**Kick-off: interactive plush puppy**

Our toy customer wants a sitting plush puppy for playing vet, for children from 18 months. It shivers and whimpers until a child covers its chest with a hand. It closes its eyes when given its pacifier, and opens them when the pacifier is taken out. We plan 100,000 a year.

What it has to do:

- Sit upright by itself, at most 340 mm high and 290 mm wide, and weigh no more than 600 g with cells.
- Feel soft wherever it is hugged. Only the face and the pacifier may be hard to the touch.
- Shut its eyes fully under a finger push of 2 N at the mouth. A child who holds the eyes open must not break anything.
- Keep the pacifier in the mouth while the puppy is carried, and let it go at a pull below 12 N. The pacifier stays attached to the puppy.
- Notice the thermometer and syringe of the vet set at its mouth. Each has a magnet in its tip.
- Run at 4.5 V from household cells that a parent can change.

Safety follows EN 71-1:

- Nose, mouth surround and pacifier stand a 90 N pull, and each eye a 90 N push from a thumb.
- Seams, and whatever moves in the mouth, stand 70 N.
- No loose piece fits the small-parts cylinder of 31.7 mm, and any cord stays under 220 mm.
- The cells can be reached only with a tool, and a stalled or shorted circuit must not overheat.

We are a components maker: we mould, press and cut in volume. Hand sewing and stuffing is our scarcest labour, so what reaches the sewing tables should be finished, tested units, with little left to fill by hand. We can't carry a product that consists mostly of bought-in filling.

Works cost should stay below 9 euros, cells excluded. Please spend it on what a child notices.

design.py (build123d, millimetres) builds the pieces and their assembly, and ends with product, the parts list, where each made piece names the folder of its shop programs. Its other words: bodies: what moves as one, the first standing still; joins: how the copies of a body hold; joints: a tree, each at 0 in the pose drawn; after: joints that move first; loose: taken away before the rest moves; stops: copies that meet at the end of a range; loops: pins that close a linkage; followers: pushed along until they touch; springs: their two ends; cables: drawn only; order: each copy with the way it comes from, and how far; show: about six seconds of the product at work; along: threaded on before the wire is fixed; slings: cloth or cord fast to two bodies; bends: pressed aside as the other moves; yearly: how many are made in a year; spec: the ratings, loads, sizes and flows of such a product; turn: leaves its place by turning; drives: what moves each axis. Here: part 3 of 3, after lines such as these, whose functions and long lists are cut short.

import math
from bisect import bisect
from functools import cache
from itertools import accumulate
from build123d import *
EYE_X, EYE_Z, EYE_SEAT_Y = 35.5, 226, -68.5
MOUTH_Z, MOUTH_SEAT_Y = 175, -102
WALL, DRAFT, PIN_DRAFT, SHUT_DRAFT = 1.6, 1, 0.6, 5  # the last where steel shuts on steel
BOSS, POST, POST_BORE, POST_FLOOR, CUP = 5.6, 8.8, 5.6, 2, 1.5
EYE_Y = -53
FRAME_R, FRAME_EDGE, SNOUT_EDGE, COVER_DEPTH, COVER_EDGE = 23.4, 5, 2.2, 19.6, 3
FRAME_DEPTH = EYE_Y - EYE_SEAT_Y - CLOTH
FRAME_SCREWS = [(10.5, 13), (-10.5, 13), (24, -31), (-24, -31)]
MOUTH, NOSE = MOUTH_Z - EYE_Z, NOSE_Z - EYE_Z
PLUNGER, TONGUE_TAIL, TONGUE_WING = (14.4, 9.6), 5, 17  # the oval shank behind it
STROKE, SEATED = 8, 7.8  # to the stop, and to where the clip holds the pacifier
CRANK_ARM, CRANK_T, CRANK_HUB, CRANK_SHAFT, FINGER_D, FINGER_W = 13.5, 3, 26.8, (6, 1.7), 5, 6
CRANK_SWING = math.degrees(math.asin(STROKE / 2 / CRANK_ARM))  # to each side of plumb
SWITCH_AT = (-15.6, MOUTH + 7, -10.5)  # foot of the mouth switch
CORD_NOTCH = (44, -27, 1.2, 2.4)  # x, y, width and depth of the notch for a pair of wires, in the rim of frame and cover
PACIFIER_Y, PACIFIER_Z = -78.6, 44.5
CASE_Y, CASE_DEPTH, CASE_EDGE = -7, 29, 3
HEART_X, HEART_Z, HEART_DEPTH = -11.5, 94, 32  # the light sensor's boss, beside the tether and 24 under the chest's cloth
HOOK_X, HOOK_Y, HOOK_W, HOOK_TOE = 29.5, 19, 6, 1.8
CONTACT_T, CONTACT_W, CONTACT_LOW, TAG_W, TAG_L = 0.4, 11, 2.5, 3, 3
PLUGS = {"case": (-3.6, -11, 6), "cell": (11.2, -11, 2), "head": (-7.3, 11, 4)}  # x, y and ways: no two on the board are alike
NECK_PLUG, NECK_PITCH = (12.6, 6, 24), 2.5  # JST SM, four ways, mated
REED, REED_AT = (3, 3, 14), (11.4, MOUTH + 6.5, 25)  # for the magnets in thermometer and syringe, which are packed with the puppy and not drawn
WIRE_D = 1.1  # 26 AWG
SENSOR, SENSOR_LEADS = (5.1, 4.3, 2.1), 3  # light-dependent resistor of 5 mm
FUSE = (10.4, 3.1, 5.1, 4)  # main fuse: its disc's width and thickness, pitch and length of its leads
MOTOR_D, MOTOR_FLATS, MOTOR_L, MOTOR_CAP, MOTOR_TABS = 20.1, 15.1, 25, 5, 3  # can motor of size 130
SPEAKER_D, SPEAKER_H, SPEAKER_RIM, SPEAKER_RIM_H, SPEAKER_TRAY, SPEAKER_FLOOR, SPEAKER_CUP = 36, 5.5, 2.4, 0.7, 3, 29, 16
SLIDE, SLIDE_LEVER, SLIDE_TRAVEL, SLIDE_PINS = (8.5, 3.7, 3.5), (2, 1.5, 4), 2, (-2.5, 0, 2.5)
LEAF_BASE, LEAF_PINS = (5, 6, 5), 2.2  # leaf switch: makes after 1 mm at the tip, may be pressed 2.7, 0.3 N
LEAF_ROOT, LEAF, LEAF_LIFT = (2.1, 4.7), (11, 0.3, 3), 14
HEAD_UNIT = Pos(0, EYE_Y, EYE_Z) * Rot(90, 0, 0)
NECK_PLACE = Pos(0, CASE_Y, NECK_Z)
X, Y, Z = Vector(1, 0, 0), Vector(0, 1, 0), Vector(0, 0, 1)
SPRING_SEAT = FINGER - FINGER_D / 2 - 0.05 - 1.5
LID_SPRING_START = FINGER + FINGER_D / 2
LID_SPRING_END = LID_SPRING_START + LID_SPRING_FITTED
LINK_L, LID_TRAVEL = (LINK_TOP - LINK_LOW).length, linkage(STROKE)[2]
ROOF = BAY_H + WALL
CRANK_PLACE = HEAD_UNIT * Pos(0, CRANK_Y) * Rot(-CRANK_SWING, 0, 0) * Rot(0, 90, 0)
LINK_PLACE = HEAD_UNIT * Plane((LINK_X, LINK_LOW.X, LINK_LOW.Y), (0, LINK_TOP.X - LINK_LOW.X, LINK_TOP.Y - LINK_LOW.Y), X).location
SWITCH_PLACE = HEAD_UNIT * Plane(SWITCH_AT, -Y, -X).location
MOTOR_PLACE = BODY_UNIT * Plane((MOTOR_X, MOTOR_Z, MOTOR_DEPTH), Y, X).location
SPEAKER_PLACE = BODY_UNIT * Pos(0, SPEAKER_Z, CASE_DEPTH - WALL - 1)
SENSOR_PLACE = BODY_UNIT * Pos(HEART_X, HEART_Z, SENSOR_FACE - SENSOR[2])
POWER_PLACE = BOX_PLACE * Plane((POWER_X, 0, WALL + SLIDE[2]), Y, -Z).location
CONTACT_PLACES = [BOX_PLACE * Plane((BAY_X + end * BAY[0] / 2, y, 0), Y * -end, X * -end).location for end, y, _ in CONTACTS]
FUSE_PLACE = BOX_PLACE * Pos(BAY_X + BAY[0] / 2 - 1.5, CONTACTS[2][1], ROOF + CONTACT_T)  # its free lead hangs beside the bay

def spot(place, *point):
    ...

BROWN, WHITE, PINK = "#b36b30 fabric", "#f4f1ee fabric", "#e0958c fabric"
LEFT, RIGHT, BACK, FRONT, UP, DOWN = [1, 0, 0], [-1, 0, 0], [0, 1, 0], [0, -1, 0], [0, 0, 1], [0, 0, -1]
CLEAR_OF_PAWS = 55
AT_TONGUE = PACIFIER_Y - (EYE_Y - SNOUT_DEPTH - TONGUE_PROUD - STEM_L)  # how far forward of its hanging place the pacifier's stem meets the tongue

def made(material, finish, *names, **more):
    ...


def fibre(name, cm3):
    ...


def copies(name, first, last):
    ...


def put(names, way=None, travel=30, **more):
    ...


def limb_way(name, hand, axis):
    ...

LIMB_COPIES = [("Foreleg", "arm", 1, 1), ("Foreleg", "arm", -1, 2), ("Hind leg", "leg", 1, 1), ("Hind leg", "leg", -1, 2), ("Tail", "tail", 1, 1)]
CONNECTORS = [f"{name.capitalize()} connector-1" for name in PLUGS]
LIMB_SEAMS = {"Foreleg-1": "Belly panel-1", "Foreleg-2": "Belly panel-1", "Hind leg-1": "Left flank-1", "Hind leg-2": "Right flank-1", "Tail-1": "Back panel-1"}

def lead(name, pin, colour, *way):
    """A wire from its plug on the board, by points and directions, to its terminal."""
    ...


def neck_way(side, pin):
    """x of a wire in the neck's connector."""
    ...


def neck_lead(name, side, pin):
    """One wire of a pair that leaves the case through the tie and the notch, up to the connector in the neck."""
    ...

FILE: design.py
def head_lead(side, pin, radius, depth, *way):
    """One wire of a pair in the head: from its terminal by way, once round a screw post, which takes a pull on it, out through the notch,
    and in a slack loop down to the neck's connector. depth: where the turn begins and ends."""
    (px, py), (nx, ny, _, deep), apart = FRAME_SCREWS[2], CORD_NOTCH, pin * WIRE_D / 2
    turn = [((side * (px - radius * c), py + radius * s, depth[0] + (depth[1] - depth[0]) * k / 5 + apart), (side * s, c, 0))
            for k, (c, s) in enumerate([(1, 0), (0, 1), (-1, 0), (0, -1), (1, 0), (0, 1)])]
    out = [((side * (nx + step), ny, side * deep / 2 + apart), (side, 0, 0)) for step in (-4, 3)]
    inside = [(spot(HEAD_UNIT, *p), [v[0], -v[2], v[1]]) for p, v in (*way, *turn, *out)]
    loop = [((side * 52, EYE_Y + 12, EYE_Z + ny + apart), BACK), ((side * 22, CASE_Y + apart, EYE_Z - 16), (-side, 0, 0)),
            (spot(NECK_PLACE, neck_way(side, pin), 0, NECK_PLUG[2] / 2), DOWN)]
    return {"d": WIRE_D, "finish": f"{'grey' if pin < 0 else 'black'} plastic", "through": [["body", list(p), list(v)] for p, v in inside + loop]}


def mouth_lead(pin):
    x, y, z = SWITCH_AT
    return head_lead(-1, pin, POST / 2 + 0.7, (-10, -2), ((x, y + pin * LEAF_PINS / 2, z - 3.3), (0, 0, -1)),
                     ((x - 3.6, y + pin * LEAF_PINS / 2, WALL + 0.6 - COVER_DEPTH), (-1, 0, 0)), ((x - 7.6 + pin * 0.6, y + 5, z - 5), (0, 1, 0.4)))


def tool_lead(pin):
    x, y, z = REED_AT
    return head_lead(1, pin, BOSS / 2 + 0.7, (10.5, 4), ((x, y + pin * 0.7, z), (0, 0, -1)), ((x + 0.3, y + pin * 0.7, FRAME_DEPTH), (0, 0, -1)),
                     ((x + 6, y + 0.5 + pin * 0.7, 11), (1, 0.3, 0)))


def power_pin(k):
    return spot(POWER_PLACE, SLIDE_PINS[k], 0, -3)


MOTOR_NAME = "small brushed DC motor 130, 6 V, 12500 rpm"
MOUTH_SWITCH_NAME = "miniature leaf switch, normally open, 0.5 A, blade 11, solder tags"
POWER_SWITCH_NAME = "slide switch SPDT, 8.5 x 3.7, 2 mm travel, lever 4, 0.5 A"

product = {
    "name": "Interactive plush puppy",
    "yearly": 100000,
    "pieces": {
        # Panels are cut flat on dies, with darts and seam allowance, sewn inside out and rounded by padding and filling
        **made("fabric", BROWN, "Face panel", "Nape panel", "Left ear", "Right ear", "Left flank", "Right flank", "Back panel", "Seat panel", "Seat flap",
               "Hind leg right panel", "Hind leg left panel", "Tail right panel", "Tail left panel"),
        **made("fabric", WHITE, "Blaze panel", "Muzzle panel", "Belly panel", "Foreleg right panel", "Foreleg left panel"),
        **made("fabric", PINK, "Left ear lining", "Right ear lining"),
        **made("foam", "#f7f5f0 foam", "Face padding", "Nape padding", "Belly padding", "Back padding"),
        **made("rubber EPDM", "black rubber", "Motor pad"),
        **made("ABS", "#f58cb0 plastic", "Pacifier back", "Pacifier front", "Pacifier knob"),
        **made("ABS", "#9c5526 plastic", "Head frame", "Head cover"),
        **made("ABS", "#9c5526 plastic", "Lid rocker", set=True),
        **made("ABS", "#0b0b0d plastic", "Eye"),
        **made("ABS", "#54423a plastic", "Nose"),
        **made("ABS", "#f2efe9 plastic", "Mouth socket", set=True),
        **made("ABS", "#f2efe9 plastic", "Case front", "Case rear", "Motor clamp", "Battery box", "Battery door"),
        **made("acetal (POM)", "#dd8a98 plastic", "Tongue plunger"),
        **made("acetal (POM)", "white plastic", "Bell crank", set=True),
        **made("acetal (POM)", "white plastic", "Link"),
        **made("acetal (POM)", "white plastic", "Stem clip", flexible=True),
        **made("stainless steel 304", "stainless steel", "Return spring", "Lid spring"),
        **made("spring steel", "nickel", "Cell spring"),
        **made("steel DC01", "nickel", "Bridge contact", "End contact", set=True),
        **made("sintered steel", "steel", "Shiver weight"),
        **made("FR4", "green", "Main board"),
        **fibre("Foreleg filling", 147), **fibre("Hind leg filling", 219), **fibre("Tail filling", 14),
        **{name: {"bought": "polyester satin ribbon 7 mm, cut to 170", "material": "fabric", "finish": "#6a45b8 fabric", "grams": 0.25}
           for name in ("Front collar", "Back collar")},
        "Tether": {"bought": "polyester satin ribbon 7 mm, cut to 140", "material": "fabric", "finish": "#6a45b8 fabric", "grams": 0.2},
        "Hook tape": {"bought": "self-adhesive hook tape 16 mm, cut to 44", "material": "fabric", "finish": BROWN, "grams": 0.3},
        "Loop tape": {"bought": "sew-on loop tape 16 mm, cut to 44", "material": "fabric", "finish": BROWN, "grams": 0.3},
        "Shiver motor": {"bought": MOTOR_NAME, "material": "steel", "finish": "zinc steel", "grams": 16.6},
        "Motor shaft": {"bought": MOTOR_NAME, "material": "steel", "finish": "steel", "grams": 0.27},
        "Speaker": {"bought": "toy speaker 36 mm with mylar cone, 8 ohm, 0.5 W", "material": "zinc steel", "finish": "zinc steel", "grams": 9},
        "Mouth switch": {"bought": MOUTH_SWITCH_NAME, "material": "pbt", "finish": "black plastic", "grams": 0.25},
        "Mouth switch blade": {"bought": MOUTH_SWITCH_NAME, "material": "phosphor bronze", "finish": "phosphor bronze", "grams": 0.1},
        "Power switch": {"bought": POWER_SWITCH_NAME, "material": "zinc steel", "finish": "zinc steel", "grams": 0.24},
        "Power switch lever": {"bought": POWER_SWITCH_NAME, "material": "pom", "finish": "black plastic", "grams": 0.04},
        "Heart sensor": {"bought": "light-dependent resistor 5 mm, 10k at 10 lux, cadmium-free", "material": "ceramic", "finish": "#c9a27a plastic", "grams": 0.2},
        "Tool sensor": {"bought": "reed switch in a capsule 14 x 3 x 3, normally open, 0.5 A", "material": "epoxy", "finish": "black plastic", "grams": 0.3},
        "Main fuse": {"bought": "resettable fuse with radial leads, holds 0.75 A", "material": "epoxy", "finish": "#d9a62e plastic", "grams": 0.5},
        **{f"{name.capitalize()} connector": {"bought": f"JST PH header and plug, {ways} ways, 2 A", "material": "PA6", "finish": "white plastic", "grams": ways / 10}
           for name, (_, _, ways) in PLUGS.items()},
        "Neck connector": {"bought": "JST SM plug and socket, wire to wire, 4 ways, 3 A", "material": "pa66", "finish": "black plastic", "grams": 1.4},
        "Cable tie": {"bought": "nylon zip tie 2.5 wide, drawn tight on four wires and cut flush", "material": "pa66", "finish": "white plastic", "grams": 0.15},
        "Cell": {"bought": "CELL AA"},
        "Screw": {"bought": "TAPPING 2.6x10"},
        "Board screw": {"bought": "TAPPING 2.2x8"},
        "Door screw": {"bought": "ISO7045 M2.5x6"},

        "Door washer": {"bought": "nylon retaining washer for M2.5, 5 x 0.5", "material": "pa66", "finish": "white plastic", "grams": 0.01},
        "Door nut": {"bought": "ISO4032 M2.5"},
    },
    "bodies": {
        "body": ["Belly panel-1"],
        "tongue": ["Tongue plunger-1", "Return spring-1", "Lid spring-1"],
        "bell crank": ["Bell crank-1"],
        "link": ["Link-1"],
        "lids": ["Lid rocker-1"],
        "switch blade": ["Mouth switch blade-1"],
        "rotor": ["Motor shaft-1", "Shiver weight-1"],
        "power lever": ["Power switch lever-1"],
        "pacifier": ["Pacifier back-1", "Pacifier front-1", "Pacifier knob-1", "Tether-1"],
    },
    "joins": [
        *[[f"{a}-1", f"{b}-1", "sew"] for a, b in (
            ("Belly panel", "Left flank"), ("Belly panel", "Right flank"), ("Belly panel", "Back panel"), ("Left flank", "Back panel"),
            ("Right flank", "Back panel"), ("Seat panel", "Belly panel"), ("Seat panel", "Back panel"), ("Seat panel", "Seat flap"),
            ("Seat flap", "Loop tape"), ("Face panel", "Blaze panel"), ("Face panel", "Muzzle panel"), ("Blaze panel", "Muzzle panel"),
            ("Face panel", "Nape panel"), ("Face panel", "Belly panel"), ("Nape panel", "Back panel"), ("Left ear", "Left ear lining"),
            ("Right ear", "Right ear lining"), ("Left ear lining", "Face panel"), ("Right ear lining", "Face panel"),
            ("Front collar", "Belly panel"), ("Back collar", "Back panel"), ("Front collar", "Tether"))],
        *[[f"{limb} right panel-{k}", f"{limb} left panel-{k}", "sew"] for limb, _, _, k in LIMB_COPIES],
        *[[f"{limb} {side} panel-{k}", LIMB_SEAMS[f"{limb}-{k}"], "sew"] for limb, _, _, k in LIMB_COPIES for side in ("right", "left")],
        # Contact adhesive bonds the face to its padding, and the cloth's edges to the frame round each eye and to the lip and skirt of the mouth
        *[[f"{a}-1", f"{b}-1", "glue"] for a, b in (
            ("Face panel", "Head frame"), ("Muzzle panel", "Mouth socket"), ("Face panel", "Face padding"), ("Muzzle panel", "Face padding"),
            ("Face padding", "Head frame"), ("Face padding", "Nape padding"), ("Belly padding", "Back padding"), ("Belly padding", "Case front"),
            ("Belly padding", "Seat panel"), ("Back padding", "Seat panel"))],
        # The edge of the seat's opening is bonded to the case's flange all round, before the flap goes on: it shuts the padding in and holds the case
        *[["Seat panel-1", name, "glue"] for name in ("Case front-1", "Case rear-1")],
        ["Mouth socket-1", "Head frame-1", "stake"],
        ["Tool sensor-1", "Head frame-1", "glue"],
        ["Mouth switch-1", "Head cover-1", "glue"],
        ["Speaker-1", "Case front-1", "glue"],
        ["Heart sensor-1", "Case front-1", "glue"],
        *[[name, "Motor clamp-1", "glue"] for name in copies("Motor pad", 1, 2)],
        ["Power switch-1", "Battery box-1", "glue"],
        ["Hook tape-1", "Battery door-1", "glue"],
        *[[name, "Pacifier back-1", "weld"] for name in ("Pacifier front-1", "Pacifier knob-1")],  # by ultrasound
        ["Shiver weight-1", "Motor shaft-1", "glue"],  # retaining compound: 38 mm2 hold 0.3 N m against the motor's 0.003
        *[[name, "Battery box-1", "stake"] for name in copies("Bridge contact", 1, 2) + copies("End contact", 1, 2)],
        *[[f"Cell spring-{k}", name, "solder"] for k, name in ((1, "Bridge contact-1"), (2, "Bridge contact-2"), (3, "End contact-2"))],
        *[[name, "Main board-1", "solder"] for name in CONNECTORS],
        ["Main fuse-1", "End contact-1", "solder"],
    ],
    "joints": [
        {"name": "tongue", "type": "slide", "on": "body", "moves": "tongue", "at": [0, EYE_Y, MOUTH_Z], "axis": BACK, "range": [0, STROKE]},
        {"name": "bell crank", "type": "hinge", "on": "body", "moves": "bell crank", "at": spot(CRANK_PLACE, 0, 0, 0), "axis": LEFT, "range": [0, 2 * CRANK_SWING]},
        {"name": "link", "type": "hinge", "on": "bell crank", "moves": "link", "at": spot(LINK_PLACE, 0, 0, 0), "axis": LEFT, "range": [-30, 0]},
        {"name": "eyelids", "type": "hinge", "on": "body", "moves": "lids", "at": [0, EYE_Y, EYE_Z], "axis": LEFT, "range": [0, LID_TRAVEL]},
        # The blade bends along its length and has no pin
        {"name": "mouth switch", "type": "hinge", "on": "body", "moves": "switch blade", "at": spot(SWITCH_PLACE, *LEAF_ROOT, 0), "axis": LEFT, "range": [0, LEAF_LIFT]},
        {"name": "shiver", "type": "hinge", "on": "body", "moves": "rotor", "at": spot(MOTOR_PLACE, 0, 0, 0), "axis": LEFT},
        {"name": "power", "type": "slide", "on": "body", "moves": "power lever", "at": spot(POWER_PLACE, 0, 0, SLIDE[2] / 2), "axis": BACK, "range": [0, SLIDE_TRAVEL]},
        {"name": "pacifier", "type": "turn-slide", "on": "body", "moves": "pacifier", "at": [0, PACIFIER_Y, (PACIFIER_Z + MOUTH_Z) / 2], "axis": FRONT,
         "range": {"slide": [0, CLEAR_OF_PAWS], "turn": [0, 180]}, "after": {"pacifier.slide": CLEAR_OF_PAWS}, "loose": True},
    ],
    "stops": [
        {"joint": "tongue", "at": 0, "between": ["Tongue plunger-1", "Head frame-1"]},
        {"joint": "tongue", "at": STROKE, "between": ["Tongue plunger-1", "Head cover-1"]},
    ],
    "loops": [
        # The lid spring holds the crank's finger to one wall of the slot, and gives if a child holds the lids open; the loop is rigid
        {"between": ["tongue", "bell crank"], "type": "slot", "at": spot(CRANK_PLACE, 0, -CRANK_ARM, 0), "axis": LEFT, "along": UP},
        {"between": ["link", "lids"], "at": spot(LINK_PLACE, LINK_L, 0, 0), "axis": LEFT},
    ],
    "followers": [
        {"joint": "mouth switch", "between": ["Mouth switch blade-1", "Tongue plunger-1"], "toward": -1},
    ],
    "slings": [["Tether-1", "body", "pacifier"]],
    "bends": [["Stem clip-1", "Pacifier back-1"]],
    "springs": [
        {"copy": "Return spring-1", "from": ["body", spot(HEAD_UNIT, 0, MOUTH, WALL - COVER_DEPTH)], "to": ["tongue", spot(HEAD_UNIT, 0, MOUTH, SPRING_SEAT)]},
        {"copy": "Lid spring-1", "from": ["bell crank", spot(HEAD_UNIT, 0, MOUTH, LID_SPRING_START)], "to": ["tongue", spot(HEAD_UNIT, 0, MOUTH, LID_SPRING_END)]},
    ],
    # The motor is pulsed to about half of its 4.5 V speed: 4,000 rpm. Through both fuses it stalls at 0.65 A
    "drives": [{"joint": "shiver", "by": ["Shiver motor-1", "Motor shaft-1"], "rated": 0.001, "peak": 0.003, "speed": 24000, "brake": False}],
    # Rails: three AA cells, 4.5 V, through the resettable fuse F1 of 0.75 A on their plus contact, the power switch in the red lead, J2 and Q3, which blocks reversed cells;
    # 3.0 V, 30 mA, from the board's regulator.
    # Shiver motor: 4.5 V, 0.2 A, transistor Q1 with flyback diode D1, pair from J1; its own fuse F2 holds 0.25 A and trips at 0.5, under a stall.
    # Speaker: 4.5 V, pulsed, Q2 with D2, pair from J1; R9 keeps it to 0.25 A and 0.5 W even if Q2 stays on.
    # Heart sensor: analogue input, pair from J1; like a hand, a hug or the blanket darkens it, and the controller looks for the change.
    # Mouth switch and tool sensor: inputs with pull-ups, pairs from J3 through the connector in the neck.
    # J1 has six ways, J2 two and J3 four, so no two leads can be swapped.
    # The power switch cuts everything; there is no brake, encoder or stop button.
    # Every lead is laid in with its plug on. A pull on the neck's wires is taken by the cable tie in the case, and by a turn round a post in the head.
    "cables": [
        {"d": WIRE_D, "finish": "red plastic", "through": [
            ["body", spot(FUSE_PLACE, FUSE[2], 0, 0), DOWN], ["body", power_pin(1), DOWN]]},
        lead("cells", -1, "red", ((21, -12, 46), (1, 0.5, 0)), ((33, -4.5, 32), DOWN), (power_pin(2), DOWN)),
        lead("cells", 1, "black", ((-2, -9, 47), (-1, 0.4, 0)), ((-27, 7, 35), (-0.6, 0.3, -1)), (spot(CONTACT_PLACES[3], 0, ROOF + CONTACT_T, 1.5), DOWN)),
        *[lead("motor", pin, colour, ((-8, -16 + pin, 64), (-1, 0, 1)), ((-25 - pin, -18, 83), UP), (spot(MOTOR_PLACE, pin * MOTOR_D / 3, 0, -MOTOR_L - MOTOR_TABS), LEFT))
          for pin, colour in ((-1, "red"), (1, "blue"))],
        *[lead("speaker", pin, "yellow", (spot(SPEAKER_PLACE, 1.6 * pin, -11.25, -SPEAKER_TRAY - 1.3), FRONT)) for pin in (-1, 1)],
        *[lead("heart", pin, "white", ((HEART_X + pin * 1.7, -23, 68), (0, -0.3, 1)), (spot(SENSOR_PLACE, pin * 1.7, -4.5, -7.3), UP),
               (spot(SENSOR_PLACE, pin * 1.7, 0, -SENSOR_LEADS), FRONT)) for pin in (-1, 1)],
        *[neck_lead(name, side, pin) for name, side in (("mouth", -1), ("tool", 1)) for pin in (-1, 1)],
        *[wire(pin) for wire in (mouth_lead, tool_lead) for pin in (-1, 1)],
    ],
    "order": [
        # Both pins are staked behind the link, and the lid spring hooks the crank's finger into the plunger, so the linkage is carried in as one
        {"group": "linkage", "steps": [
            put("Link-1"), put("Lid rocker-1", LEFT, 5), put("Bell crank-1", RIGHT, 5), put("Tongue plunger-1", DOWN, 10), put("Lid spring-1", UP, 10)]},
        {"group": "cover", "steps": [
            put("Head cover-1"), put(["Eye-1", "Eye-2"], FRONT, 10), put(copies("Screw", 2, 3), BACK),
            put(["Mouth switch-1", "Mouth switch blade-1"], FRONT), put("Return spring-1", FRONT)]},
        *[{"group": f"{side} ear", "steps": [put(f"{side} ear-1"), put(f"{side} ear lining-1", way)]} for side, way in (("Left", RIGHT), ("Right", LEFT))],
        {"group": "frame", "steps": [put("Head frame-1"), put("Mouth socket-1", FRONT), put("Tool sensor-1", BACK, 60)]},
        {"group": "head", "steps": [
            put("Face panel-1"), put("Blaze panel-1", FRONT), put("Muzzle panel-1", FRONT, 60), put("Face padding-1", BACK, 100), put("@frame", BACK, 100),
            put("Nose-1", FRONT), put("Stem clip-1", BACK, 100), put("Screw-1", BACK, 100), put("@linkage", BACK, 100),
            put("@cover", path=[[0, TONGUE_TAIL + 0.5, 0], [0, 14, -9], [0, 70, 0]]),  # the eyes dip under the lids' rear edges
            put(copies("Screw", 4, 7), BACK, 50), put("Nape padding-1", BACK), put("Nape panel-1", BACK, 70),
            put("@Left ear", [1, 0, 1]), put("@Right ear", [-1, 0, 1])]},
        {"group": "board", "steps": [put("Main board-1"), put(CONNECTORS, UP, 10)]},
        *[{"group": f"contact {k}", "steps": [put(name), put(f"Cell spring-{k}", way, 10)]}
          for k, name, way in ((1, "Bridge contact-1", LEFT), (2, "Bridge contact-2", RIGHT), (3, "End contact-2", LEFT))],
        {"group": "box", "steps": [
            put("Battery box-1"), *[put(name, DOWN) for name in ("@contact 1", "@contact 2", "@contact 3", "End contact-1")],
            put("Main fuse-1", UP), put("Door nut-1", UP), put(["Power switch-1", "Power switch lever-1"], UP), put("@board", UP), put(copies("Board screw", 1, 4), UP)]},
        {"group": "motor", "steps": [put(["Shiver motor-1", "Motor shaft-1"]), put("Shiver weight-1", LEFT, 10)]},
        {"group": "clamp", "steps": [put("Motor clamp-1"), put(copies("Motor pad", 1, 2), FRONT, 15)]},
        # The neck's lead is plugged in and laid in the notch before the case is shut; the finished head is plugged to it and sewn on
        {"group": "case", "steps": [
            put("Case front-1"), put("Speaker-1", BACK, 40), put("Heart sensor-1", BACK, 40), put("@motor", BACK, 40), put("@clamp", BACK),
            put(copies("Screw", 8, 9), BACK), put("@box", BACK, 40), put("Cable tie-1", in_place="tied"), put("Case rear-1", BACK, 40),
            put(copies("Screw", 10, 13), BACK, 40)]},
        *[{"group": f"{limb} {k}", "steps": [put(f"{limb} right panel-{k}"), put(f"{limb} left panel-{k}", limb_way(name, hand, -Z)),
                                            put(f"{limb} filling-{k}", limb_way(name, hand, -X), 95)]} for limb, name, hand, k in LIMB_COPIES],
        {"group": "pacifier", "steps": [put("Pacifier back-1"), put("Pacifier knob-1", FRONT, 10), put("Pacifier front-1", FRONT, 15)]},
        {"group": "flap", "steps": [put("Seat flap-1"), put("Loop tape-1", UP, 5)]},
        put("Belly panel-1"), put("Left flank-1", LEFT), put("Right flank-1", RIGHT), put("Seat panel-1", BACK, 110), put("Belly padding-1", BACK, 110),
        put("@case", BACK, 110), put("Neck connector-1", BACK), put("Back padding-1", BACK, 70), put("Back panel-1", BACK, 70),
        # The washer is pushed on the screw behind the door beforehand, and the door is hooked in and swung shut with both
        put(copies("Cell", 1, 3), DOWN), put("Door washer-1", DOWN), put("Battery door-1", path=[[-HOOK_TOE, 0, 0], [0, 0, -20]]), put("Door screw-1", DOWN),
        put("Hook tape-1", DOWN), put("@flap", DOWN), put("@head", UP, 60),
        *[put(f"@{limb} {k}", limb_way(name, hand, X), 40) for limb, name, hand, k in LIMB_COPIES],
        put("Front collar-1", in_place="tied"), put("Back collar-1", in_place="tied"), put("@pacifier", FRONT, 40), put("Tether-1", in_place="threaded"),
    ],
    "show": [
        {"move": {"power": SLIDE_TRAVEL}, "seconds": 0.3},
        {"move": {"shiver": 1440}, "seconds": 0.8, "steady": True},
        {"move": {"pacifier.slide": CLEAR_OF_PAWS, "pacifier.turn": 25, "shiver": 2520}, "seconds": 0.7},
        {"move": {"pacifier.turn": 180, "shiver": 4320}, "seconds": 1.2},
        {"move": {"pacifier.slide": AT_TONGUE}, "seconds": 0.4},
        {"move": {"pacifier.slide": AT_TONGUE - STROKE, "tongue": STROKE}, "seconds": 1},
        {"move": {"pacifier.slide": AT_TONGUE - SEATED, "tongue": SEATED}, "seconds": 0.8},
        {"move": {"pacifier.slide": AT_TONGUE, "tongue": 0}, "seconds": 0.8},
        {"move": {"pacifier.slide": CLEAR_OF_PAWS}, "seconds": 0.3},
    ],
    "spec": {"grams": 470, "size": [258, None, 300], "volts": 4.5,
             "work": [{"drive": "tongue", "by": "finger", "out": "eyelids", "travel": 75, "newtons": 2}],
             # The tension test for toys, EN 71-1, and a child's thumb
             "loads": [{"on": "Nose-1", "newtons": 90, "way": FRONT}, {"on": "Eye-1", "newtons": 90, "way": BACK}, {"joint": "tongue", "newtons": 70},
                       *[{"on": name, "newtons": 90, "way": FRONT} for name in ("Mouth socket-1", "Pacifier knob-1")]]},
}
